Hi, schools, clubs and market stallholders keep asking us for a small machine to make pin-back badges, so I'd like our own. It's a bench press worked by a hand lever. It joins a steel shell, a printed paper disc, a clear film and a pin back into a 1.25 inch button. Think 1,500 presses a year. We have the usual machine shop with saws, lathes, mills and a small welding bay. Around us are suppliers for castings, forgings, pressings, sheet metal and laser work, plastics, heat treatment, grinding, springs, plating, paint and standard hardware.

It has to take the standard parts: 0.2 mm steel shells, 41.4 mm discs of paper and 0.06 mm film, and the matching backs. A closed button is 31.75 mm across, give or take 0.4, with a rolled edge 2.7 mm high and a face domed 2 mm above that. The job has two steps: wrap the artwork round the shell, then close the back in. Volunteers and children will use it, so there must be nothing to set, swap or lose between the steps, and no guessing whether things are lined up.

Closing a button shouldn't take more than 120 N at the middle of the handle. Somebody will still lean on the end of the handle with 250 N, at either end of its travel, and nothing may bend. It mustn't tip over while a button is being closed on a bare table, but people should also be able to screw it down. It gets carried to events, so keep it under 6 kg, and what stands on the table within 280 x 90 mm. It's used indoors.

---

**What a button asks of the press**

The two steps need different dies. The first wipes a 41.4 mm disc down over the shell. The second folds the skirt and the shell's rim under the back. I estimate 1.6 kN to close a button, still to be tested, and size the frame for 2.5 kN. Die and return springs add about 0.3 kN, so the lever must deliver 1.9 kN from 120 N.

**Design decisions**

1. **Two posts and a crown.** A C-shaped frame would have to pass outside the 68 mm upper die. Its spine would carry at least 2.5 kN × 34 mm = 85 N·m and would tilt the die as it opened. A crown on two 9.5 mm posts, 94 mm apart, sees 59 N·m at its middle and stays level. Its weakest section is at the return spring's well: 1.25 kN × 32 mm = 40 N·m gives about 118 MPa in mild steel.

2. **Both lower dies on a turning table.** A table sliding across the base would carry the waiting 60 mm die at least 60 mm off the ram's axis, beyond the edge of a 90 mm base. A table turning on the front post keeps both dies over the base's length at either stop, and needs no rails. A hook at each end meets the rear post, half a turn apart. The upper die's tapered pilot centres a die that stops up to 1.25 mm short. With the lever up, the dies pass with 4.5 mm between them.

3. **A cam lever.** A rack with a pinion of 8 mm radius needs 1.9 kN × 8 / 137.5 = 111 N before friction, and 138° of loaded swing for the 19.3 mm stroke. A cam is quick at first and strong at the end. Each cheek has a half circle of 19 mm radius, centred 13 mm off the pivot, and pushes a 12 mm roller. At the stop the force acts only 4.8 mm from the pivot. Friction at 0.15 raises that to about 7.8 mm, so the hand gives 1.9 kN × 7.8 / 137.5 = 108 N.

4. **Hard cam faces.** Each roller presses on a 6 mm cheek with 1.25 kN, about 1.1 GPa at the contact. That would dent mild steel. The cheeks are 450 HB wear plate, the rollers hardened bearing steel.

5. **The table sets the die.** The upper ring must be driven down in the first step and float in the second. A hand-set catch would be forgotten. Instead a post on the table pushes one of two fingers on the ring near each stop and turns the ring about 8°. Two 4 mm pins on the ring move about 4.3 mm. Over the first die they face almost solid ram plate, so the ring is driven. Over the second they enter two holes, and the ring stays on the die while the plug goes on down.

6. **The same post stops the lever.** A cheek lands on its coned end 7° below level. With 250 N at the grip's tip the post carries 250 × 198.5 / 53 = 0.94 kN.

7. **Wrapping.** A 41.7 mm counterbore centres the discs. The upper ring's 31.8 mm bore goes down over the shell while the lower ring gives way by 9 mm, and friction keeps the stack in the bore.

8. **Closing.** A 45° bevel in the crimp ring folds the skirt in. The ring then sinks 3 mm, and the bevel runs out on a flat land that turns the rim under the back. A shim of 0 to 1 mm above the plug sets the shut height.

9. **Return.** A spring on the front guide bolt holds the ram up with 12 N, against its weight of 7.3 N.

10. **A base longer than the lever.** It reaches 201 mm ahead of the ram's axis and the level grip 198.5 mm. At 8 mm thick it sees 59 N·m, or 72 MPa. A 15 mm base would add 1.1 kg and break the mass limit.

**Making 1,500 a year**

Apart from the grip, no piece justifies a tool for forging, casting or pressing. Metal is cut from stock.

- Base, crown, ram plate, bridge and shifter block: sawn from mild steel flat bar, then drilled and milled. Post seats stay free of paint.
- Table and cheeks: laser cut. Pivot holes are reamed; cams and stop faces are machined, because a cut edge is too rough for a roller and too inexact for a stop.
- Posts, stem and die pieces: turned from free-cutting steel. Fitting bores and shoulders are cut in one chucking. The dies are brass plated.
- Guide bolts, axle nut, pivot pin and shifter post: quenched and tempered 42CrMo4 bar.
- Rollers: turned, hardened and ground.
- Grip: injection moulded in soft TPE. The mould parts along the axis, because flange and end bead both stand out.
- Springs: coiled from music wire. Label: printed, then cut from film; the model shows it without its print.
- Bought: screws, shoulder screw for the axle, dowel pins, shims, clip and spring pin.

**Order of assembly**

1. Bolt the rear post to the base.
2. Put springs, lower rings and pedestals on the table. Pass the front post through table and shifter block to line them up, tighten the block, and press in the shifter post.
3. Lower the table and front post onto the base and bolt the post.
4. Press pins and fingers into the upper ring. Hang it on the plug, and screw plug and shim to the ram plate. Add rollers, axle and nut.
5. Slide the ram down the posts, then screw on the crown with its rest pin.
6. Fit the return spring and guide bolts.
7. Hang the cheeks on the pivot pin. With both leaning on the rest pin, screw the bridge between them.
8. Add stem, grip and label. Make a trial button and correct the shim.

**Check against the brief**

- Button 31.75 ± 0.4 mm, with a 2.7 mm edge and a 2 mm dome: to be tested; the forming bore is 31.8 mm, the plug is dished 2 mm deep, and the shim sets the edge.
- Standard discs: met, 0.3 mm of clearance in the counterbore. Shells and backs: open until the buyer gives their diameters.
- Nothing to set or swap: met; turning the table does both jobs.
- 120 N to close: 108 N by calculation; to be tested, as it rests on the estimated closing force.
- 250 N at either end of travel: not shown yet, even screwed down. If the stem's shoulder lifts off the bridge, its 7.8 mm neck sees 250 N × 122 mm = 30.5 N·m, or 655 MPa, and bends; a tightening torque that rules this out has to be worked out. Leaning back, each end of the rest pin sees 1.03 kN × 3.5 mm = 3.6 N·m, or 660 MPa, about half the strength of its spring steel, and the thin side of each cheek's pivot hole sees 38 MPa in shear. At the lower stop the shifter post's shoulder sees 0.94 kN / 8.6 mm² = 109 MPa. The sloping contact also bends the post's 5 mm tenon, with at most 0.94 kN × sin 7.1° × 47 mm = 5.5 N·m or 440 MPa; its tempered steel yields at 900 MPa.
- No tipping while closing: not shown for the whole pull. 100 N at the tip, 15° above level, tips with 3.7 N·m; the weight resists with about 7.5 N·m. Higher up the arm grows: at 45° about 50 N tips it. The pull has to be measured over the full stroke.
- Screwing down: met, two countersunk holes.
- Indoor use: met; steel is painted, plated or blackened, and only the axle and a few seats are bare.
- Under 6 kg: met, about 5 kg.
- 280 x 90 mm: met, 254 x 76 mm. The raised grip reaches about 105 mm behind the base, and the turning table sweeps 96 mm round the front post.

**Weak spots still open**

- A jam, such as two shells in one die, is not covered. With the lever level the cam is at dead centre and only the 3 mm from friction is left, so 250 N at the tip could then put 250 × 198.5 / 3 = 16.5 kN on the ram and bend the crown. An overload device that yields at 2.5 kN must be added.
- The dies are not hardened, so plating will wear off the bevel. The crimp ring must change to a hardened steel.
- Only its weight holds the table down; a retainer is still to be drawn.
- A forward pull of 8 N·m / 0.323 m = 25 N at the tip of the upright lever tips a press that is not screwed down, and leaning on the raised grip tips it backwards. The label warns of both, with capitals 2 mm high: "Screw down wherever children use this press. If loose, it tips when you pull the upright lever or lean on the raised grip." That takes five lines, about 18 mm of its 28 mm. A warning does not stop the press from tipping; only the two screws do. For a bare table it needs suction feet or a clamp, as feet that only grip do not stop tipping.

design.py (build123d, millimetres) builds the pieces and their assembly, and ends with product, the parts list, where each made piece names the folder of its shop programs. Its other words: bodies: what moves as one, the first standing still; joins: how the copies of a body hold; joints: a tree, each at 0 in the pose drawn; after: joints that move first; holds_by: the pair that keeps a setting, or hand, or load; stops: copies that meet at the end of a range; followers: pushed along until they touch; springs: their two ends; order: each copy with the way it comes from, and how far; show: about six seconds of the product at work; pushed: stays until it is moved on; yearly: how many are made in a year; spec: the ratings, loads, sizes and flows of such a product; turn: leaves its place by turning.

FILE: design.py
"""Bench lever press for 1.25 in pinback buttons: cam lever, one upper die, two lower dies on a swivel table."""
import math

from build123d import *


# Threads and fits. x = 0 is the ram's axis.
M4, M5, M6, M10 = 4, 5, 6, 10
PITCH = {M4: 0.7, M5: 0.8, M6: 1, M10: 1.5}
CORE = {d: d - pitch for d, pitch in PITCH.items()}
CLEAR = {M4: 4.5, M5: 5.5, M6: 6.6}
SINK = {M4: 9.5, M6: 14}  # takes an ISO 10642 head
SINK_DROP = 0.28  # the head lies this far under the face
SLIP = 0.07  # play of the die rings, before plating
PRESS = 0.02  # holes for dowel pins are reamed this much under
EDGE = 0.5

# Frame
BASE_L, BASE_W, BASE_T = 254, 76, 8
POST_X, POST_D, POST_H = 47, 9.5, 104
POST_BORE = 9.6
POST_SEAT_D, POST_SEAT = 9.55, 1.5  # the posts stand in these seats of base and crown, which are kept free of paint
POST_L = POST_H + 2 * POST_SEAT
POST_TAP, POST_DRILL, BASE_BOLT_L, CROWN_SCREW_L = 15, 19, 12, 35
CROWN_L, CROWN_H, BAR_T = 106, 25, 12.5
BASE_REAR = 53
BASE_X = BASE_L / 2 - BASE_REAR
BENCH_INSET = 9
BENCH_HOLES = [(BASE_X + s * (BASE_L / 2 - BENCH_INSET), -s * (BASE_W / 2 - BENCH_INSET)) for s in (-1, 1)]
POSTS = [(-POST_X, 0), (POST_X, 0)]
WELL_D, WELL_H = 16, 4.5  # for the bolt heads under the base
CROWN_Z = BASE_T + POST_H
PIVOT_Z, PIVOT_BORE = CROWN_Z + CROWN_H / 2, 8

# Ram
RAM_L, RAM_H = 87, 19
NOTCH_D = 9.7  # its ends slide on the posts
RAM_Z = CROWN_Z - RAM_H
GUIDES = [(-15, 0), (15, 0)]
HEX_AF, HEX_H, HEX_TOP = 10, 4, 4.9  # a bolt's head: across flats, height, radius of its top
GUIDE_D, GUIDE_L = 7, 59
GUIDE_BORE = GUIDE_D + 0.2  # the guide bolts slide in the crown
GUIDE_SEAT_D, GUIDE_SEAT = GUIDE_D + 0.1, 2  # their shoulders are pulled down on these bare seats in the ram plate
GUIDE_END, GUIDE_NECK_D, GUIDE_NECK = 10, 3.9, 2  # their M5 ends
GUIDE_HEAD_Z = CROWN_Z - GUIDE_SEAT + GUIDE_L
SPRING_WELL_D, SPRING_WELL = 10, 8  # the return spring stands this deep in the crown
SPRING_Z = CROWN_Z + CROWN_H - SPRING_WELL
ROLLER_Z, ROLLER_D, ROLLER_L = 105.5, 12, 8.5
AXLE_D, AXLE_BORE, AXLE_L, AXLE_NECK, AXLE_END = 6, 6.05, 30, 2.4, 9.5  # one ISO 7379 screw through plate and rollers
NUT_L = 10  # the axle's nut reaches over the neck and seats on the shoulder
PLUG_SCREW_L, PLUG_SCREW_IN, PLUG_TAP, PLUG_DRILL = 25, 8, 12, 13.5  # the thread runs out into the axle's bore
REGISTER_D, REGISTER_H, REGISTER_DEPTH = 10, 2, 2.3  # the plug's spigot centres it in the ram plate
SHIM_T = 0.5  # round that spigot; 0 to 1 sets the shut height, so that the button is just closed as the lever stops

# Lever, drawn level: x runs from the pivot to the grip. The cam is a half circle, CAM_E off the pivot.
LEVER_UP = 141.5
CAM_R, CAM_E = 19, 13
CHEEK_L, CHEEK_T, CHEEK_GAP = 76, 6, 15
BRIDGE_T = 14
HANDLE_X = CHEEK_L + 0.5  # the bridge stands proud of the cheeks, so that the stem seats on it alone
BRIDGE_X = HANDLE_X - BRIDGE_T / 2
BRIDGE_SCREWS = (-12.5, 12.5)
BRIDGE_SCREW_L, HEAD_SEAT_D = 25, 10.5
HEAD_SEAT = CHEEK_GAP + 2 * CHEEK_T - BRIDGE_SCREW_L
STEM_D, STEM_L, SPIGOT_L, RELIEF_D, RELIEF_W, STEM_LEAD = 22, 114, BRIDGE_T, 7.8, 2.5, 1
KNURL_L = 30  # the stem's end is knurled under the grip
TOMMY_D, TOMMY_AT = 6, 100  # cross hole to tighten the stem by
GRIP_D, GRIP_L = 32, 122
GRIP_BORE, GRIP_END, GRIP_VENT = 21.2, 4, 3  # stretches over the stem and lets the air out
FLANGE_D, FLANGE_T, BEAD_D, BEAD_L = 60, 4.5, 35.5, 7
LABEL_L, LABEL_W, LABEL_T, LABEL_R, LABEL_AT = 52, 28, 0.2, 3, (33.5, -11.5)
REST_D, REST_L, REST_ARM = 4, 24, 24  # the raised lever leans on this pin
PIN_HEAD_D, PIN_HEAD_H = 10, 2
PIN_D, PIN_L = PIVOT_BORE - 0.04, 31
GROOVE_D, GROOVE_W, GROOVE_AT = 6, 0.75, 28  # for a DIN 6799 clip, as a hairpin's tail would strike the axle
WASHER_T = 1
REST_X, REST_Z, _ = Vector(REST_ARM, CAM_R - CAM_E + REST_D / 2).rotate(Axis.Z, LEVER_UP)

# Table: x runs from its pivot to the pickup die
TABLE_T, TABLE_TURN = 6, -46
TABLE_Z = BASE_T + TABLE_T
TABLE_HALF = [(76, -BASE_W / 2), (87, POST_D / 2), (95.5, POST_D / 2), (95.5, 9), (70, BASE_W / 2)]
HOOK_R, CORNER_R = 3, 1.5
OPEN_HOLE, OPEN_HOLE_D = (POST_X, 27.5), 6.5
SPRING_R, SPRING_COUNT, SEAT_DEPTH = 24, 3, 1.5  # springs under each ring
SPRING_PLACES = [(p.position.X, p.position.Y) for p in PolarLocations(SPRING_R, SPRING_COUNT)]
SHIFTER_Y, SHIFTER_D, SHIFTER_L, SHIFTER_TIP_D = -9, 6, 47, 1
TENON_BORE, TENON_D, TENON_L = 5, 5.03, 12  # the shifter post is pressed into its block up to the shoulder
BLOCK_W, BLOCK_FROM, BLOCK_TO, BLOCK_H = 16, -21, 8, 25
BLOCK_SCREW_Y, BLOCK_SCREW_L, BLOCK_TAP, BLOCK_DRILL = -16, 12, 9.5, 12
SHIFTER_Z = TABLE_Z + BLOCK_H

# The stroke ends a little below level, where a cheek's straight edge lies along the coned end of the shifter post
STOP = Vector(POST_X + SHIFTER_D / 2, PIVOT_Z - SHIFTER_Z - SHIFTER_L)
LEVER_DOWN = math.atan(STOP.Y / STOP.X) - math.asin((CAM_E + CAM_R) / STOP.length)
SHIFTER_CONE = (SHIFTER_D - SHIFTER_TIP_D) / 2 * math.tan(LEVER_DOWN)
SWING = LEVER_UP + math.degrees(LEVER_DOWN)
STROKE = round((CAM_E + CAM_R + ROLLER_D / 2) / math.cos(LEVER_DOWN) - (PIVOT_Z - ROLLER_Z), 1)

# Dies for the 1.25 in button: 31.75 across, from 41.4 discs of paper and film. Lower dies stand on z = 0.
BUTTON_BORE, ARTWORK_BORE, BACK_BORE, SHELL_SEAT_D = 31.8, 41.7, 29.4, 30.9
BUTTON_EDGE, BUTTON_DOME = 2.7, 2  # heights of the closed button's rolled edge
RING_D, RING_TOP, RING_FLOOR, MOUTH, HOLE_MOUTH = 60, 39, 34, 1.2, 7
COLUMN_D, PEDESTAL_SCREW_L, PEDESTAL_TAP = 22, 16, 14
PICKUP_UNDER, PICKUP_BORE, PICKUP_TOP = 13, 34, 31.5
PICKUP_SHOULDER, HUB_D, SHELL_R = 26, 30, 1
CRIMP_TRAVEL, CRIMP_SHOULDER, BEVEL_D = 3, 23, 32.2
BEVEL_FOOT = RING_FLOOR - (BEVEL_D - BACK_BORE) / 2
CURL_Z = BEVEL_FOOT - CRIMP_TRAVEL - 0.05  # with the ring down, its bevel runs out on this land of the pedestal
RIDGE_D, RIDGE_H, RECESS_D, RECESS_H = 27, 0.8, 25, 4.5  # the ridge holds the back's flange above the land
CRIMP_TOP = CURL_Z + RIDGE_H
PICKUP_POCKET, CRIMP_POCKET, POCKET_TOP = 8, 9, 25
UPPER_D, UPPER_H, UPPER_TOP = 68, 15.5, 81
PILOT_D, PILOT_H, PILOT_TIP_D, PILOT_LEAD, WIPE_R = 41.5, 8, 39.2, 3.5, 0.8
UPPER_Z = UPPER_TOP - UPPER_H - PILOT_H
NECK_BORE, NECK_H = 28.5, 10
DISH_D, DISH_BLEND, RIM_R, PLUG_BORE = 30.4, 2, 0.3, 9.5  # the plug's face
PLUG_Z = TABLE_Z + CURL_Z + BUTTON_EDGE + STROKE  # at the lever's stop its rim stands one button's edge above the land
PLUG_H, PLUG_HEAD = RAM_Z - SHIM_T - PLUG_Z, UPPER_TOP - NECK_H - PLUG_Z
PLUG_SEAT = PLUG_H + SHIM_T + PLUG_SCREW_IN - PLUG_SCREW_L
MODE_R, MODE_D, MODE_L = 29.5, 4, 20  # each pressed pin keeps a wall of 2.5 to the ring's rim and to the fingers' holes
MODE_GAP, MODE_BORE, MODE_TURN = 0.8, 5.5, 4.3  # the pins face holes to crimp and solid ram plate to pick up
RING_LIFT = RAM_Z - UPPER_TOP
MODE_IN = MODE_L + MODE_GAP - RING_LIFT  # both are pressed in to one height against a gauge block
MODE_HOLES = [(p.position.X, p.position.Y) for p in PolarLocations(MODE_R, 2, -MODE_TURN)]
FINGER_D, FINGER_L, FINGER_IN, FINGER_ANGLE = 5, 30, 8, 13.8
FINGER_Z = PILOT_H + UPPER_H / 2
PIN_ROOM = 1  # a reamed hole goes this far past its pin
PICKUP_TRAVEL = TABLE_Z + RING_FLOOR - (UPPER_Z - STROKE)
RING_SWING = FINGER_ANGLE - math.degrees(math.asin((POST_D + FINGER_D) / 2 / POST_X))  # each way, until a finger meets the front post

# Springs: wire, outside diameter, active coils, free length, fitted length
RETURN_SPRING = (0.9, 9.5, 15, 57, GUIDE_HEAD_Z - SPRING_Z)
PICKUP_SPRING = (0.8, 7.2, 11, 32, POCKET_TOP + SEAT_DEPTH)
CRIMP_SPRING = (1.4, 8.4, 10, 32, POCKET_TOP + SEAT_DEPTH)

ON_FLOOR = (Align.CENTER, Align.CENTER, Align.MIN)
HANGING = (Align.CENTER, Align.CENTER, Align.MAX)


def underside(z=0):
    """The plane of a face that looks down, with x kept and y turned over."""
    return Plane((0, 0, z), x_dir=(1, 0, 0), z_dir=(0, 0, -1))


def blind_hole(d, depth, point=140):
    """A drilled hole with its point, down from z = 0."""
    with BuildPart() as hole:
        with BuildSketch(Plane.XZ):
            Polygon((0, 0), (0, -depth - d / 2 / math.tan(math.radians(point / 2))), (d / 2, -depth), (d / 2, 0), align=None)
        revolve()
    return hole.part


def corners(sketch, *points):
    """The sketch's vertices at these points."""
    return [v for v in sketch.vertices() if any(math.dist((v.X, v.Y), p) < 1e-4 for p in points)]


def make_base():
    with BuildPart() as base:
        with Locations((BASE_X, 0)):
            Box(BASE_L, BASE_W, BASE_T, align=ON_FLOOR)
        chamfer(base.edges().group_by(Axis.Z)[-1], EDGE)
        with Locations(Plane.XY.offset(BASE_T)), Locations(*BENCH_HOLES):
            CounterSinkHole(CLEAR[M6] / 2, SINK[M6] / 2, counter_sink_angle=90)
        with Locations(underside()), Locations(*POSTS):
            CounterBoreHole(CLEAR[M6] / 2, WELL_D / 2, WELL_H)
        with Locations(Plane.XY.offset(BASE_T)), Locations(*POSTS):
            Hole(POST_SEAT_D / 2, POST_SEAT)
    return base.part


def make_post():
    with BuildPart() as post:
        Cylinder(POST_D / 2, POST_L, align=ON_FLOOR)
        chamfer(post.edges().filter_by(GeomType.CIRCLE), EDGE / 2)
        with Locations(underside(), Plane.XY.offset(POST_L)):
            add(blind_hole(CORE[M6], POST_DRILL), mode=Mode.SUBTRACT)
            Hole(M6 / 2, POST_TAP)
    return post.part


def make_crown():
    """The origin is the middle of the pivot hole."""
    with BuildPart() as crown:
        Box(CROWN_L, BAR_T, CROWN_H)
        with Locations(underside(-CROWN_H / 2)), Locations(*POSTS):
            CounterBoreHole(CLEAR[M6] / 2, POST_SEAT_D / 2, POST_SEAT)
        with Locations(*GUIDES):
            Hole(GUIDE_BORE / 2)
        with Locations((*GUIDES[1], CROWN_H / 2)):
            Hole(SPRING_WELL_D / 2, SPRING_WELL)
        with Locations(Plane.XZ):
            Hole(PIVOT_BORE / 2)
            with Locations((REST_X, REST_Z)):
                Hole(REST_D / 2)
    return crown.part


def make_ram_plate():
    with BuildPart() as ram:
        with BuildSketch():
            Rectangle(RAM_L, BAR_T)
            with Locations(*POSTS):
                Circle(NOTCH_D / 2, mode=Mode.SUBTRACT)
        extrude(amount=RAM_H)
        with Locations(Plane.XY.offset(RAM_H)), Locations(*GUIDES):
            CounterBoreHole(M5 / 2, GUIDE_SEAT_D / 2, GUIDE_SEAT)
        with Locations(*MODE_HOLES), Locations(underside()):
            add(blind_hole(MODE_BORE, RING_LIFT), mode=Mode.SUBTRACT)
        with Locations(Plane.XZ), Locations((0, ROLLER_Z - RAM_Z)):
            Hole(AXLE_BORE / 2)
        with Locations(underside()):
            CounterBoreHole(M5 / 2, REGISTER_D / 2, REGISTER_DEPTH, PLUG_TAP)
    return ram.part


def hex_head():
    with BuildPart() as head:
        with BuildSketch():
            RegularPolygon(HEX_AF / 2, 6, major_radius=False)
        extrude(amount=HEX_H)
        Cone(HEX_TOP + HEX_H / math.tan(math.radians(30)), HEX_TOP, HEX_H, align=ON_FLOOR, mode=Mode.INTERSECT)
    return head.part


def make_guide_bolt():
    """A shoulder bolt; the spring bears under its head, on z = 0."""
    with BuildPart() as bolt:
        add(hex_head())
        Cylinder(GUIDE_D / 2, GUIDE_L, align=HANGING)
        Cylinder(GUIDE_NECK_D / 2, GUIDE_L + GUIDE_NECK, align=HANGING)
        with Locations((0, 0, -GUIDE_L - GUIDE_NECK)):
            Cylinder(M5 / 2, GUIDE_END - GUIDE_NECK, align=HANGING)
        chamfer(bolt.edges().group_by(Axis.Z)[0], EDGE)
    return bolt.part


def make_axle_nut():
    """Its seat, on z = 0, has no countersink, so that the axle's shoulder bears in full."""
    with BuildPart() as nut:
        with BuildSketch():
            RegularPolygon(HEX_AF / 2, 6, major_radius=False)
        extrude(amount=NUT_L - HEX_H)
        with Locations((0, 0, NUT_L - HEX_H)):
            add(hex_head())
        Hole(M5 / 2)
    return nut.part


def make_roller():
    with BuildPart() as roller:
        Cylinder(ROLLER_D / 2, ROLLER_L, align=ON_FLOOR)
        chamfer(roller.edges().filter_by(GeomType.CIRCLE), EDGE / 2)
        Hole(AXLE_BORE / 2)
    return roller.part


def make_pivot_pin():
    """The head bears on z = 0."""
    with BuildPart() as pin:
        Cylinder(PIN_HEAD_D / 2, PIN_HEAD_H, align=ON_FLOOR)
        Cylinder(PIN_D / 2, PIN_L, align=HANGING)
        ends = pin.edges().filter_by(GeomType.CIRCLE).sort_by(Axis.Z)
        chamfer([ends[0], ends[-1]], EDGE)
        with BuildSketch(Plane.XY.offset(-GROOVE_AT)):
            Circle(PIN_HEAD_D / 2)
            Circle(GROOVE_D / 2, mode=Mode.SUBTRACT)
        extrude(amount=-GROOVE_W, mode=Mode.SUBTRACT)
    return pin.part


def cheek(side):
    """A cam cheek with its outer face up; side is -1 for the near one and 1 for the far one."""
    with BuildPart() as plate:
        with BuildSketch(), Locations((0, side * CAM_E)):
            Circle(CAM_R)
            Rectangle(CHEEK_L, 2 * CAM_R, align=(Align.MIN, Align.CENTER))
        extrude(amount=CHEEK_T)
        Hole(PIVOT_BORE / 2)
    return plate.part


def cheek_screws(side):
    return [(BRIDGE_X, side * CAM_E + y) for y in BRIDGE_SCREWS]


def make_near_cheek():
    with BuildPart() as plate:
        add(cheek(-1))
        with Locations(*cheek_screws(-1)):
            Hole(M6 / 2)
    return plate.part


def make_far_cheek():
    with BuildPart() as plate:
        add(cheek(1))
        with Locations(Plane.XY.offset(CHEEK_T)), Locations(*cheek_screws(1)):
            CounterBoreHole(CLEAR[M6] / 2, HEAD_SEAT_D / 2, HEAD_SEAT)
    return plate.part


def make_bridge():
    """The stem runs along z."""
    with BuildPart() as bridge:
        Box(2 * CAM_R, CHEEK_GAP, BRIDGE_T)
        Hole(M10 / 2)
        with Locations(Plane.XZ), Locations(*[(x, 0) for x in BRIDGE_SCREWS]):
            Hole(CLEAR[M6] / 2)
    return bridge.part


def make_stem():
    with BuildPart() as stem:
        Cylinder(STEM_D / 2, STEM_L, align=ON_FLOOR)
        Cylinder(RELIEF_D / 2, RELIEF_W, align=HANGING)
        with Locations((0, 0, -RELIEF_W)):
            Cylinder(M10 / 2, SPIGOT_L - RELIEF_W, align=HANGING)
        ends = stem.edges().filter_by(GeomType.CIRCLE).sort_by(Axis.Z)
        chamfer([ends[0], ends[-1]], STEM_LEAD)
        with Locations(Plane.XZ), Locations((0, TOMMY_AT)):
            Hole(TOMMY_D / 2)
    return stem.part


def make_grip():
    flange = [(FLANGE_D / 2, 0), (FLANGE_D / 2, FLANGE_T)]
    neck, under_bead = (GRIP_D / 2, FLANGE_T), (GRIP_D / 2, GRIP_L - BEAD_L - 2)
    bead = [(BEAD_D / 2, GRIP_L - BEAD_L), (BEAD_D / 2, GRIP_L)]
    with BuildPart() as grip:
        with BuildSketch(Plane.XZ) as section:
            Polygon((0, 0), *flange, neck, under_bead, *bead, (0, GRIP_L), align=None)
            fillet(corners(section, *flange), 1.5)
            fillet(corners(section, neck), 4)
            fillet(corners(section, under_bead, *bead), 3)
        revolve()
        Cylinder(GRIP_BORE / 2, GRIP_L - GRIP_END, align=ON_FLOOR, mode=Mode.SUBTRACT)
        Hole(GRIP_VENT / 2)
    return grip.part


def make_label():
    with BuildPart() as label:
        with BuildSketch():
            RectangleRounded(LABEL_L, LABEL_W, LABEL_R)
        extrude(amount=LABEL_T)
    return label.part


def table_outline(half=TABLE_HALF):
    """A hook at each end meets the rear post, half a turn apart."""
    points = half + [(-x, y) for x, y in reversed(half)]
    roots = [points[1], points[-2]]
    with BuildSketch() as outline:
        Polygon(*points, align=None)
        fillet(corners(outline, *roots), HOOK_R)
        fillet(corners(outline, *[p for p in points if p not in roots]), CORNER_R)
    return outline.sketch


def spring_seats(side):
    """Under the pickup die (side 1) or the crimp die (side -1)."""
    return [(side * (POST_X + x), y) for x, y in SPRING_PLACES]


def make_table():
    with BuildPart() as table:
        extrude(table_outline(), TABLE_T)
        Hole(POST_BORE / 2)
        with Locations(OPEN_HOLE):
            Hole(OPEN_HOLE_D / 2)
        for side, d in ((1, PICKUP_POCKET), (-1, CRIMP_POCKET)):
            with Locations(Plane.XY.offset(TABLE_T)), Locations(*spring_seats(side)):
                Hole(d / 2, SEAT_DEPTH)
        with Locations(underside()):
            with Locations(*POSTS):
                CounterSinkHole(CLEAR[M6] / 2, SINK[M6] / 2, counter_sink_angle=90)
            with Locations((0, -BLOCK_SCREW_Y)):
                CounterSinkHole(CLEAR[M4] / 2, SINK[M4] / 2, counter_sink_angle=90)
    return table.part


def make_shifter_block():
    """Carries the shifter post, and lengthens the table's bearing on the front post."""
    with BuildPart() as block:
        with Locations((0, BLOCK_FROM)):
            Box(BLOCK_W, BLOCK_TO - BLOCK_FROM, BLOCK_H, align=(Align.CENTER, Align.MIN, Align.MIN))
        Hole(POST_BORE / 2)
        with Locations((0, SHIFTER_Y)):
            Hole(TENON_BORE / 2)
        with Locations(underside()), Locations((0, -BLOCK_SCREW_Y)):
            add(blind_hole(CORE[M4], BLOCK_DRILL), mode=Mode.SUBTRACT)
            Hole(M4 / 2, BLOCK_TAP)
    return block.part


def make_shifter_post():
    """Its shoulder is on z = 0. It is softer than the cheeks, and its end slopes as they do at the stop."""
    with BuildPart() as post:
        Cylinder(TENON_D / 2, TENON_L, align=HANGING)
        chamfer(post.edges().group_by(Axis.Z)[0], EDGE)
        Cylinder(SHIFTER_D / 2, SHIFTER_L, align=ON_FLOOR)
        with Locations((0, 0, SHIFTER_L)):
            Cone(SHIFTER_D / 2, SHIFTER_TIP_D / 2, SHIFTER_CONE, align=ON_FLOOR)
    return post.part


def make_pickup_pedestal():
    """Its head fits the inside of the shell; the core hole of its thread goes right through."""
    with BuildPart() as pedestal:
        Cylinder((COLUMN_D - SLIP) / 2, PICKUP_SHOULDER, align=ON_FLOOR)
        with Locations((0, 0, PICKUP_SHOULDER)):
            Cylinder(SHELL_SEAT_D / 2, PICKUP_TOP - PICKUP_SHOULDER, align=ON_FLOOR)
        fillet(pedestal.edges().group_by(Axis.Z)[-1], SHELL_R)
        chamfer(pedestal.edges().group_by(Axis.Z)[0], EDGE)
        with Locations((0, 0, PICKUP_TOP)):
            CounterSinkHole(CORE[M6] / 2, HOLE_MOUTH / 2, counter_sink_angle=90)
        Hole(M6 / 2, PEDESTAL_TAP)
    return pedestal.part


def make_crimp_pedestal():
    """The ridge carries the button's back, the land turns the shell's rim flat under it, and the recess clears the pin."""
    with BuildPart() as pedestal:
        Cylinder((COLUMN_D - SLIP) / 2, CRIMP_SHOULDER, align=ON_FLOOR)
        with Locations((0, 0, CRIMP_SHOULDER)):
            Cylinder((BACK_BORE - SLIP) / 2, CURL_Z - CRIMP_SHOULDER, align=ON_FLOOR)
        with Locations((0, 0, CURL_Z)):
            Cylinder(RIDGE_D / 2, RIDGE_H, align=ON_FLOOR)
        chamfer(pedestal.edges().group_by(Axis.Z)[0], EDGE)
        chamfer(pedestal.edges().group_by(Axis.Z)[-1], EDGE / 2)
        with Locations((0, 0, CRIMP_TOP)):
            CounterBoreHole(CORE[M6] / 2, RECESS_D / 2, RECESS_H)
        Hole(M6 / 2, PEDESTAL_TAP)
    return pedestal.part


# The rings' bores from the open end inward: (radius, z)
COUNTERBORE = [(ARTWORK_BORE / 2 + MOUTH, RING_TOP), (ARTWORK_BORE / 2, RING_TOP - MOUTH), (ARTWORK_BORE / 2, RING_FLOOR)]

PICKUP_INSIDE = [*COUNTERBORE, (PICKUP_BORE / 2, RING_FLOOR), (PICKUP_BORE / 2, PICKUP_SHOULDER),
                 (COLUMN_D / 2 + EDGE, PICKUP_SHOULDER), (COLUMN_D / 2, PICKUP_SHOULDER - EDGE), (COLUMN_D / 2, PICKUP_TRAVEL)]

CRIMP_INSIDE = [*COUNTERBORE, (BEVEL_D / 2, RING_FLOOR), (BACK_BORE / 2, BEVEL_FOOT), (BACK_BORE / 2, CRIMP_SHOULDER),
                (COLUMN_D / 2 + EDGE, CRIMP_SHOULDER), (COLUMN_D / 2, CRIMP_SHOULDER - EDGE), (COLUMN_D / 2, CRIMP_TRAVEL)]


def lower_ring(inside, hub, under, pocket):
    rim = [(RING_D / 2, under), (RING_D / 2, RING_TOP)]
    with BuildPart() as ring:
        with BuildSketch(Plane.XZ) as section:
            Polygon(*inside, *hub, *rim, align=None)
            chamfer(corners(section, *rim), EDGE)
        revolve()
        with Locations(*SPRING_PLACES):
            Hole(pocket / 2, POCKET_TOP)
    return ring.part


def make_pickup_ring():
    """The counterbore centres paper and film; the hub guides the ring, and stays MODE_GAP clear of the table."""
    return lower_ring(PICKUP_INSIDE, [(HUB_D / 2, PICKUP_TRAVEL), (HUB_D / 2, PICKUP_UNDER)], PICKUP_UNDER, PICKUP_POCKET)


def make_crimp_ring():
    """The 45 degree bevel tucks the skirt in and bends the shell's rim toward the pedestal's land."""
    return lower_ring(CRIMP_INSIDE, [], CRIMP_TRAVEL, CRIMP_POCKET)


def make_upper_ring():
    """The origin is the tip of the pilot; x points between the fingers."""
    top, step = PILOT_H + UPPER_H, PILOT_H + UPPER_H - NECK_H
    lip, rim = (BUTTON_BORE / 2, 0), [(UPPER_D / 2, PILOT_H), (UPPER_D / 2, top)]
    with BuildPart() as ring:
        with BuildSketch(Plane.XZ) as section:
            Polygon(lip, (PILOT_TIP_D / 2, 0), (PILOT_D / 2, PILOT_LEAD), (PILOT_D / 2, PILOT_H), *rim,
                    (NECK_BORE / 2, top), (NECK_BORE / 2, step), (BUTTON_BORE / 2, step), align=None)
            fillet(corners(section, lip), WIPE_R)
            chamfer(corners(section, *rim, (NECK_BORE / 2, step)), EDGE)
        revolve()
        with Locations((0, 0, top)), PolarLocations(MODE_R, 2):
            add(blind_hole(MODE_D - PRESS, MODE_IN + PIN_ROOM, 118), mode=Mode.SUBTRACT)
        for angle in (-FINGER_ANGLE, FINGER_ANGLE):
            with Locations(Rot(0, 0, angle) * Pos(UPPER_D / 2, 0, FINGER_Z) * Rot(0, 90, 0)):
                add(blind_hole(FINGER_D - PRESS, FINGER_IN + PIN_ROOM, 118), mode=Mode.SUBTRACT)
    return ring.part


def make_plug():
    """The origin is the plane of its rim; the dish backs the button's face."""
    head, neck, spigot = (BUTTON_BORE - SLIP) / 2, (NECK_BORE - SLIP) / 2, (REGISTER_D - 0.04) / 2
    top = PLUG_H + REGISTER_H
    with BuildPart() as plug:
        with BuildSketch(Plane.XZ) as section:
            with BuildLine():
                Polyline((DISH_D / 2, 0), (head, 0), (head, PLUG_HEAD), (neck, PLUG_HEAD), (neck, PLUG_H),
                         (spigot, PLUG_H), (spigot, top), (0, top), (0, BUTTON_DOME))
                TangentArc((0, BUTTON_DOME), (DISH_D / 2, 0), tangent=(1, 0))
            make_face()
            fillet(corners(section, (DISH_D / 2, 0)), DISH_BLEND)
            fillet(corners(section, (head, 0)), RIM_R)
            chamfer(corners(section, (neck, PLUG_H)), EDGE)
            chamfer(corners(section, (spigot, top)), EDGE / 2)
        revolve()
        with Locations(underside()):
            CounterBoreHole(CLEAR[M5] / 2, PLUG_BORE / 2, PLUG_SEAT)
    return plug.part


def make_spring(wire, outside, coils, free, fitted):
    with BuildPart() as spring:
        Cylinder(outside / 2, fitted, align=ON_FLOOR)
        Hole(outside / 2 - wire)
    return spring.part


def make_return_spring():
    return make_spring(*RETURN_SPRING)


def make_pickup_spring():
    return make_spring(*PICKUP_SPRING)


def make_crimp_spring():
    return make_spring(*CRIMP_SPRING)


# Standard parts
def hex_socket(z, across, depth):
    with BuildPart() as socket:
        with BuildSketch(Plane.XY.offset(z)):
            RegularPolygon(across / 2, 6, major_radius=False)
        extrude(amount=-depth)
    return socket.part


def make_cap_screw(d, length):
    """ISO 4762."""
    head, key = {M5: (8.5, 4), M6: (10, 5)}[d]
    with BuildPart() as screw:
        Cylinder(head / 2, d, align=ON_FLOOR)
        Cylinder(d / 2, length, align=HANGING)
        ends = screw.edges().filter_by(GeomType.CIRCLE).sort_by(Axis.Z)
        chamfer([ends[0], ends[-1]], EDGE)
        add(hex_socket(d, key, 0.55 * d), mode=Mode.SUBTRACT)
    return screw.part


def make_sunk_screw(d, length):
    """ISO 10642."""
    with BuildPart() as screw:
        Cone(d / 2, 1.12 * d, 0.62 * d, align=HANGING)
        Cylinder(d / 2, length, align=HANGING)
        chamfer(screw.edges().group_by(Axis.Z)[0], EDGE)
        add(hex_socket(0, {M4: 2.5, M6: 4}[d], 0.44 * d), mode=Mode.SUBTRACT)
    return screw.part


def make_hex_bolt(length):
    """ISO 4017 M6."""
    with BuildPart() as bolt:
        add(hex_head())
        Cylinder(M6 / 2, length, align=HANGING)
        chamfer(bolt.edges().group_by(Axis.Z)[0], EDGE)
    return bolt.part


def make_axle():
    """ISO 7379 shoulder screw; the shoulder ends on z = 0."""
    with BuildPart() as screw:
        Cylinder(AXLE_D / 2, AXLE_L - 2, align=ON_FLOOR)
        chamfer(screw.edges().group_by(Axis.Z)[0], 0.03 * AXLE_D)
        with Locations((0, 0, AXLE_L)):
            Cylinder(0.47 * AXLE_D, 2, align=HANGING)
            Cylinder(5, 4.5, align=ON_FLOOR)
        Cylinder(3.86 / 2, AXLE_NECK, align=HANGING)
        with Locations((0, 0, -AXLE_NECK)):
            Cylinder(M5 / 2, AXLE_END - AXLE_NECK, align=HANGING)
        chamfer(screw.edges().group_by(Axis.Z)[-1], 0.4)
        chamfer(screw.edges().group_by(Axis.Z)[0], 0.6 * PITCH[M5])
        add(hex_socket(AXLE_L + 4.5, 3, 2.4), mode=Mode.SUBTRACT)
    return screw.part


def make_dowel(d, length):
    """ISO 8734, with its 15 degree lead at z = 0."""
    lead = {4: 0.63, 5: 0.8}[d]
    with BuildPart() as pin:
        Cone(d / 2 - lead * math.tan(math.radians(15)), d / 2, lead, align=ON_FLOOR)
        with Locations((0, 0, lead)):
            Cylinder(d / 2, length - lead, align=ON_FLOOR)
        fillet(pin.edges().sort_by(Axis.Z)[-1], 0.08 * d)
    return pin.part


def make_washer(bore, outside, thickness):
    with BuildPart() as washer:
        Cylinder(outside / 2, thickness, align=ON_FLOOR)
        Hole(bore / 2)
    return washer.part


def make_shim(d, thickness):
    """DIN 988."""
    return make_washer(d + 0.06, d + 6, thickness)


def make_clip():
    """DIN 6799, open toward -x."""
    with BuildPart() as clip:
        add(make_washer(GROOVE_D, 12, 0.7))
        Box(12, 5.26, 2, align=(Align.MAX, Align.CENTER, Align.CENTER), mode=Mode.SUBTRACT)
    return clip.part


def make_rest_pin():
    """ISO 8752 slotted spring pin."""
    with BuildPart() as pin:
        Cylinder(REST_D / 2, REST_L, align=HANGING)
        chamfer(pin.edges().filter_by(GeomType.CIRCLE), 0.75, 0.4)
        Hole(REST_D / 2 - 0.8)
        Box(0.48, REST_D, REST_L, align=(Align.CENTER, Align.MAX, Align.MAX), mode=Mode.SUBTRACT)
    return pin.part


# Where the groups stand
FLIP, NEAR, FAR = Rot(180, 0, 0), Rot(90, 0, 0), Rot(-90, 0, 0)  # turn a piece's z down, to -y and to +y
LEVER = Pos(0, 0, PIVOT_Z) * Rot(0, -LEVER_UP, 0)
HANDLE = LEVER * Pos(HANDLE_X, 0, -CAM_E) * Rot(0, 90, 0)
NEAR_CHEEK, FAR_CHEEK = (LEVER * side * Pos(0, 0, CHEEK_GAP / 2) for side in (NEAR, FAR))
ROLLERS = [Pos(0, 0, ROLLER_Z) * side * Pos(0, 0, (BAR_T + AXLE_L) / 4 - ROLLER_L / 2) for side in (NEAR, FAR)]
SHOULDER = Pos(0, AXLE_L / 2, ROLLER_Z)
UPPER = Pos(0, 0, UPPER_Z) * Rot(0, 0, -MODE_TURN)
TABLE = Pos(POST_X, 0, BASE_T) * Rot(0, 0, TABLE_TURN)
PICKUP, CRIMP = (TABLE * Rot(0, 0, angle) * Pos(POST_X, 0, TABLE_T) for angle in (0, 180))
PICKUP_SEATS, CRIMP_SEATS = ([die * Pos(x, y, -SEAT_DEPTH) for x, y in SPRING_PLACES] for die in (PICKUP, CRIMP))
AT_PICKUP, AT_CRIMP = -180 - TABLE_TURN, -TABLE_TURN

if __name__ == "__main__":
    assembly = Compound(children=[
        Pos(0, 0, 0) * make_base(),  # Base-1
        *[Pos(*p, BASE_T - POST_SEAT) * make_post() for p in POSTS],  # Post
        *[Pos(*p, WELL_H) * FLIP * make_hex_bolt(BASE_BOLT_L) for p in POSTS],  # Base bolt
        Pos(0, 0, PIVOT_Z) * make_crown(),  # Crown-1
        *[Pos(*p, CROWN_Z + CROWN_H) * make_cap_screw(M6, CROWN_SCREW_L) for p in POSTS],  # Crown screw
        Pos(REST_X, -REST_L / 2, PIVOT_Z + REST_Z) * NEAR * make_rest_pin(),  # Rest pin-1
        *[Pos(0, 0, PIVOT_Z) * side * Pos(0, 0, BAR_T / 2) * make_shim(PIVOT_BORE, WASHER_T) for side in (NEAR, FAR)],  # Pivot washer
        NEAR_CHEEK * make_near_cheek(),  # Near cheek-1
        FAR_CHEEK * make_far_cheek(),  # Far cheek-1
        HANDLE * Pos(0, 0, -BRIDGE_T / 2) * make_bridge(),  # Bridge-1
        *[FAR_CHEEK * Pos(*p, CHEEK_T - HEAD_SEAT) * make_cap_screw(M6, BRIDGE_SCREW_L) for p in cheek_screws(1)],  # Bridge screw
        HANDLE * make_stem(),  # Stem-1
        HANDLE * make_grip(),  # Grip-1
        NEAR_CHEEK * Pos(*LABEL_AT, CHEEK_T) * make_label(),  # Label-1
        NEAR_CHEEK * Pos(0, 0, CHEEK_T) * make_pivot_pin(),  # Pivot pin-1
        NEAR_CHEEK * Pos(0, 0, CHEEK_T - GROOVE_AT - GROOVE_W) * make_clip(),  # Clip-1
        Pos(0, 0, RAM_Z) * make_ram_plate(),  # Ram plate-1
        *[place * make_roller() for place in ROLLERS],  # Roller
        SHOULDER * NEAR * make_axle(),  # Axle-1
        SHOULDER * FAR * make_axle_nut(),  # Axle nut-1
        *[Pos(*p, GUIDE_HEAD_Z) * make_guide_bolt() for p in GUIDES],  # Guide bolt
        Pos(*GUIDES[1], SPRING_Z) * make_return_spring(),  # Return spring-1
        Pos(0, 0, PLUG_Z) * make_plug(),  # Plug-1
        Pos(0, 0, RAM_Z - SHIM_T) * make_shim(REGISTER_D, SHIM_T),  # Plug shim-1
        Pos(0, 0, PLUG_Z + PLUG_SEAT) * FLIP * make_cap_screw(M5, PLUG_SCREW_L),  # Plug screw-1
        UPPER * make_upper_ring(),  # Upper ring-1
        *[Pos(*p, UPPER_TOP - MODE_IN) * make_dowel(MODE_D, MODE_L) for p in MODE_HOLES],  # Mode pin
        *[UPPER * Rot(0, 0, s * FINGER_ANGLE) * Pos(UPPER_D / 2 - FINGER_IN, 0, FINGER_Z) * Rot(0, 90, 0) * make_dowel(FINGER_D, FINGER_L) for s in (-1, 1)],  # Finger
        TABLE * make_table(),  # Table-1
        TABLE * Pos(0, 0, TABLE_T) * make_shifter_block(),  # Shifter block-1
        TABLE * Pos(0, BLOCK_SCREW_Y, SINK_DROP) * FLIP * make_sunk_screw(M4, BLOCK_SCREW_L),  # Block screw-1
        TABLE * Pos(0, SHIFTER_Y, SHIFTER_Z - BASE_T) * make_shifter_post(),  # Shifter post-1
        PICKUP * make_pickup_pedestal(),  # Pickup pedestal-1
        PICKUP * make_pickup_ring(),  # Pickup ring-1
        *[seat * make_pickup_spring() for seat in PICKUP_SEATS],  # Pickup spring
        CRIMP * make_crimp_pedestal(),  # Crimp pedestal-1
        CRIMP * make_crimp_ring(),  # Crimp ring-1
        *[seat * make_crimp_spring() for seat in CRIMP_SEATS],  # Crimp spring
        *[die * Pos(0, 0, SINK_DROP - TABLE_T) * FLIP * make_sunk_screw(M6, PEDESTAL_SCREW_L) for die in (PICKUP, CRIMP)],  # Pedestal screw
    ])


def made(name, material, finish, **more):
    return {name: {"folder": name.lower().replace(" ", "_"), "material": material, "finish": finish, **more}}


def copies(name, count=2):
    return [f"{name}-{n + 1}" for n in range(count)]


def at(place, z=0):
    return list((place * Pos(0, 0, z)).position)


def put(names, way, travel):
    return {"put": names.split(", ") if isinstance(names, str) else names, "from": list(way), "travel": travel}


def thread(male, d, start, end, place=(0, 0)):
    return [{"male": male, "d": d, "pitch": PITCH[d], "from": [*place, start], "to": [*place, end]}]


def dowel(d, length, grams):
    return {"bought": f"hardened dowel pin {d} m6 x {length}, steel, ISO 8734", "material": "hardened steel, 60 HRC", "finish": BLACK, "grams": grams}


def shim(d, thickness, grams):
    return {"bought": f"shim ring {d} x {d + 6} x {thickness}, steel, DIN 988", "material": "steel strip, cold rolled", "finish": BLACK, "grams": grams}


MILD, FREE_CUTTING, ALLOY = "mild steel S235", "free-cutting steel 11SMnPb30", "alloy steel 42CrMo4"
WEAR_PLATE, ROLLER_STEEL, WIRE = "wear steel 450 HB", "bearing steel 100Cr6", "spring steel"
PAINT, BLACK, ZINC, BRASS = "black paint", "blackened steel", "zinc steel", "brass"
UP, DOWN, TO_NEAR, TO_FAR = (0, 0, 1), (0, 0, -1), (0, -1, 0), (0, 1, 0)
DIE_SPRINGS = copies("Pickup spring", SPRING_COUNT) + copies("Crimp spring", SPRING_COUNT)
ALONG_LEVER = HANDLE.z_axis.direction
FINGER_WAYS = [Vector(1, 0).rotate(Axis.Z, s * FINGER_ANGLE - MODE_TURN) for s in (-1, 1)]
LOCKED = {"Ram plate-1": [*copies("Guide bolt"), "Plug screw-1"], "Near cheek-1": copies("Bridge screw"), "Bridge-1": ["Stem-1"],
          "Pickup pedestal-1": ["Pedestal screw-1"], "Crimp pedestal-1": ["Pedestal screw-2"], "Shifter block-1": ["Block screw-1"],
          "Axle nut-1": ["Axle-1"], "Post-1": ["Base bolt-1", "Crown screw-1"], "Post-2": ["Base bolt-2", "Crown screw-2"]}

product = {
    "name": "Button maker press, 1.25 in",
    "yearly": 1500,
    "pieces": {
        **made("Base", MILD, PAINT), **made("Post", FREE_CUTTING, BLACK), **made("Crown", MILD, PAINT),
        **made("Near cheek", WEAR_PLATE, PAINT), **made("Far cheek", WEAR_PLATE, PAINT), **made("Pivot pin", ALLOY, ZINC),
        **made("Bridge", MILD, PAINT, threads=thread(False, M10, -BRIDGE_T / 2, BRIDGE_T / 2)),
        **made("Stem", FREE_CUTTING, BLACK, threads=thread(True, M10, -RELIEF_W, -SPIGOT_L)),
        **made("Grip", "TPE", "#ec1c24 plastic"), **made("Label", "PET", "#e0e4e0 plastic"),
        **made("Ram plate", MILD, PAINT, threads=[*(t for p in GUIDES for t in thread(False, M5, 0, RAM_H - GUIDE_SEAT, p)), *thread(False, M5, REGISTER_DEPTH, PLUG_TAP)]),
        **made("Guide bolt", ALLOY, ZINC, threads=thread(True, M5, -GUIDE_L - GUIDE_NECK, -GUIDE_L - GUIDE_END)),
        **made("Roller", ROLLER_STEEL, BLACK), **made("Axle nut", ALLOY, BLACK),
        **made("Table", MILD, PAINT), **made("Shifter block", MILD, BLACK), **made("Shifter post", ALLOY, BLACK),
        # The dies are of steel under a brass plating.
        **made("Plug", FREE_CUTTING, BRASS), **made("Upper ring", FREE_CUTTING, BRASS),
        **made("Pickup pedestal", FREE_CUTTING, BRASS), **made("Pickup ring", FREE_CUTTING, BRASS),
        **made("Crimp pedestal", FREE_CUTTING, BRASS), **made("Crimp ring", FREE_CUTTING, BRASS),
        **made("Return spring", WIRE, ZINC), **made("Pickup spring", WIRE, ZINC), **made("Crimp spring", WIRE, ZINC),
        "Base bolt": {"bought": f"ISO4017 M6x{BASE_BOLT_L}", "finish": BRASS},
        "Crown screw": {"bought": f"ISO4762 M6x{CROWN_SCREW_L}", "finish": BLACK},
        "Bridge screw": {"bought": f"ISO4762 M6x{BRIDGE_SCREW_L}", "finish": BLACK},
        "Plug screw": {"bought": f"ISO4762 M5x{PLUG_SCREW_L}", "finish": BLACK},
        "Pedestal screw": {"bought": f"ISO10642 M6x{PEDESTAL_SCREW_L}", "finish": BLACK},
        "Block screw": {"bought": f"ISO10642 M4x{BLOCK_SCREW_L}", "finish": BLACK},
        "Clip": {"bought": f"DIN6799 {GROOVE_D}", "finish": BLACK},
        "Pivot washer": shim(PIVOT_BORE, WASHER_T, 0.81), "Plug shim": shim(REGISTER_D, SHIM_T, 0.48),
        "Mode pin": dowel(MODE_D, MODE_L, 2), "Finger": dowel(FINGER_D, FINGER_L, 4.6),
        "Axle": {"bought": f"shoulder screw {AXLE_D} x {AXLE_L}, M5, ISO 7379, 12.9", "material": "alloy steel 12.9", "finish": "steel", "grams": 10.4,
                 "threads": thread(True, M5, -AXLE_NECK, -AXLE_END)},
        "Rest pin": {"bought": "slotted spring pin ISO 8752 4 x 24, heavy duty, 11.24 kN", "material": WIRE, "finish": BLACK, "grams": 1.4},
    },
    "bodies": {
        "frame": ["Base-1"],  # the pivot washers go with it, though they float on the pin
        "lever": ["Near cheek-1", "Far cheek-1", "Bridge-1", *copies("Bridge screw"), "Stem-1", "Grip-1", "Label-1"],
        "pivot": ["Pivot pin-1", "Clip-1"],
        "ram": ["Ram plate-1", *copies("Guide bolt"), "Plug-1", "Plug shim-1", "Plug screw-1"],
        "axle": ["Axle-1", "Axle nut-1"],
        "near roller": ["Roller-1"],
        "far roller": ["Roller-2"],
        "upper ring": ["Upper ring-1", *copies("Mode pin"), *copies("Finger")],
        "table": ["Table-1", "Shifter block-1", "Block screw-1", "Shifter post-1", "Pickup pedestal-1", "Crimp pedestal-1", *copies("Pedestal screw"), *DIE_SPRINGS],
        "pickup ring": ["Pickup ring-1"],
        "crimp ring": ["Crimp ring-1"],
    },
    "joins": [
        ["Rest pin-1", "Crown-1", "press"], ["Shifter post-1", "Shifter block-1", "press"], ["Grip-1", "Stem-1", "press"],
        *[[pin, "Upper ring-1", "press"] for pin in copies("Mode pin") + copies("Finger")],
        ["Label-1", "Near cheek-1", "glue"], ["Clip-1", "Pivot pin-1", "snap"],
        *[[screw, tapped, "glue"] for tapped, screws in LOCKED.items() for screw in screws],  # medium threadlocker in the thread
    ],

    "joints": [
        # only its weight keeps the table on the base: it can be lifted until a lower die meets the upper one
        {"name": "table", "type": "hinge", "on": "frame", "moves": "table", "at": at(TABLE), "axis": UP, "range": [AT_PICKUP, AT_CRIMP]},
        {"name": "lever", "type": "hinge", "on": "frame", "moves": "lever", "at": at(LEVER), "axis": TO_FAR, "range": [0, SWING],
         "after": {"table": AT_CRIMP}, "holds_by": "hand"},  # it is pulled with the table at either stop
        {"name": "pivot", "type": "hinge", "on": "frame", "moves": "pivot", "at": at(LEVER), "axis": TO_FAR},
        {"name": "ram", "type": "slide", "on": "frame", "moves": "ram", "at": [0, 0, RAM_Z], "axis": DOWN, "range": [0, STROKE]},
        {"name": "axle", "type": "hinge", "on": "ram", "moves": "axle", "at": [0, 0, ROLLER_Z], "axis": TO_FAR},
        {"name": "near roller", "type": "hinge", "on": "axle", "moves": "near roller", "at": at(ROLLERS[0]), "axis": TO_FAR},
        {"name": "far roller", "type": "hinge", "on": "axle", "moves": "far roller", "at": at(ROLLERS[1]), "axis": TO_FAR},
        {"name": "ring", "type": "turn-slide", "on": "ram", "moves": "upper ring", "at": at(UPPER), "axis": UP,
         "range": {"slide": [0, RING_LIFT], "turn": [MODE_TURN - RING_SWING, MODE_TURN + RING_SWING]}},
        {"name": "pickup", "type": "slide", "on": "table", "moves": "pickup ring", "at": at(PICKUP), "axis": DOWN, "range": [0, PICKUP_TRAVEL]},
        {"name": "crimp", "type": "slide", "on": "table", "moves": "crimp ring", "at": at(CRIMP), "axis": DOWN, "range": [0, CRIMP_TRAVEL]},
    ],
    "stops": [
        {"joint": "table", "at": AT_PICKUP, "between": ["Table-1", "Post-1"]},
        {"joint": "table", "at": AT_CRIMP, "between": ["Table-1", "Post-1"]},
        {"joint": "lever", "at": 0, "between": ["Near cheek-1", "Rest pin-1"]},  # both cheeks lean on it
        {"joint": "lever", "at": SWING, "between": ["Near cheek-1", "Shifter post-1"]},  # the far cheek in the pickup stroke
        {"joint": "ram", "at": 0, "between": ["Ram plate-1", "Crown-1"]},
    ],
    "followers": [
        {"joint": "ram", "between": ["Roller-1", "Near cheek-1"], "toward": -1},  # the far cheek and roller carry half
        {"joint": "ring.turn", "between": ["Finger-2", "Shifter post-1"], "pushed": True},  # it pushes Finger-1 on the way to crimp
        {"joint": "crimp", "between": ["Crimp ring-1", "Plug-1"], "toward": -1},  # empty, the ring goes half way; a button takes it down to the table
        # over the pickup die the upper ring also rises by MODE_GAP, and the pickup ring goes that much less far
        {"joint": "ring.slide", "between": ["Upper ring-1", "Crimp ring-1"], "toward": -1},
        {"joint": "pickup", "between": ["Pickup ring-1", "Upper ring-1"], "toward": -1},
    ],
    "springs": [
        {"copy": "Return spring-1", "from": ["frame", [*GUIDES[1], SPRING_Z]], "to": ["ram", [*GUIDES[1], GUIDE_HEAD_Z]]},
        *[{"copy": f"{die.title()} spring-{n + 1}", "from": ["table", at(seat)], "to": [f"{die} ring", at(seat, POCKET_TOP + SEAT_DEPTH)]}
          for die, seats in (("pickup", PICKUP_SEATS), ("crimp", CRIMP_SEATS)) for n, seat in enumerate(seats)],
    ],
    "order": [
        {"put": ["Base-1"]}, put("Post-1", UP, 20), put("Base bolt-1", DOWN, 20),
        {"group": "table", "steps": [
            {"put": ["Table-1"]}, put(DIE_SPRINGS, UP, 10),
            put("Pickup ring-1, Crimp ring-1", UP, 30), put("Pickup pedestal-1, Crimp pedestal-1", UP, 45), put(copies("Pedestal screw"), DOWN, 20),
            # the front post lines up the block's bore with the table's while the screw is tightened
            put("Shifter block-1", UP, 45), put("Post-2", UP, 45), put("Block screw-1", DOWN, 20), put("Shifter post-1", UP, 30)]},
        put("@table", UP, 110), put("Base bolt-2", DOWN, 20),
        {"group": "upper ring", "steps": [
            {"put": ["Upper ring-1"]}, put(copies("Mode pin"), UP, 15), put("Finger-1", FINGER_WAYS[0], 15), put("Finger-2", FINGER_WAYS[1], 15)]},
        {"group": "ram", "steps": [
            {"put": ["Plug-1"]}, put("@upper ring", UP, 40), put("Plug shim-1", UP, 10), put("Ram plate-1", UP, 10), put("Plug screw-1", DOWN, 45),
            put("Roller-1", TO_NEAR, 10), put("Roller-2", TO_FAR, 10), put("Axle-1", TO_NEAR, 45), put("Axle nut-1", TO_FAR, 15)]},
        put("@ram", UP, 60),
        {"group": "crown", "steps": [{"put": ["Crown-1"]}, put("Rest pin-1", TO_NEAR, 30)]},
        put("@crown", UP, 20), put(copies("Crown screw"), UP, 40),
        put("Return spring-1", UP, 20), put(copies("Guide bolt"), UP, 80),
        # the lever is built in place: pivot pin and rest pin hold both cheeks in line while the bridge screws are tightened
        {"group": "pivot", "steps": [{"put": ["Near cheek-1"]}, put("Pivot pin-1", TO_NEAR, 40), put("Pivot washer-1", TO_FAR, 30)]},
        put("@pivot", TO_NEAR, 40), put("Pivot washer-2", TO_FAR, 15), put("Far cheek-1", TO_FAR, 15), put("Clip-1", ALONG_LEVER, 15),
        put("Bridge-1", ALONG_LEVER, 20), put(copies("Bridge screw"), TO_FAR, 30),
        put("Stem-1", ALONG_LEVER, 20), put("Grip-1", ALONG_LEVER, GRIP_L), put("Label-1", TO_NEAR, 10),
    ],
    "show": [
        {"move": {"table": AT_PICKUP}, "seconds": 1}, {"move": {"lever": SWING}, "seconds": 1}, {"move": {"lever": 0}, "seconds": 0.8},
        {"move": {"table": AT_CRIMP}, "seconds": 1.2}, {"move": {"lever": SWING}, "seconds": 1}, {"move": {"lever": 0}, "seconds": 0.8},
        {"move": {"table": 0}, "seconds": 0.5},
    ],
    "spec": {
        "loads": [{"joint": "lever", "newtons": 250}, {"on": "Crimp pedestal-1", "newtons": 2500, "way": DOWN}],
        "work": [{"drive": "lever", "by": "arm", "out": "ram", "travel": STROKE, "newtons": 1600}],
    },
}
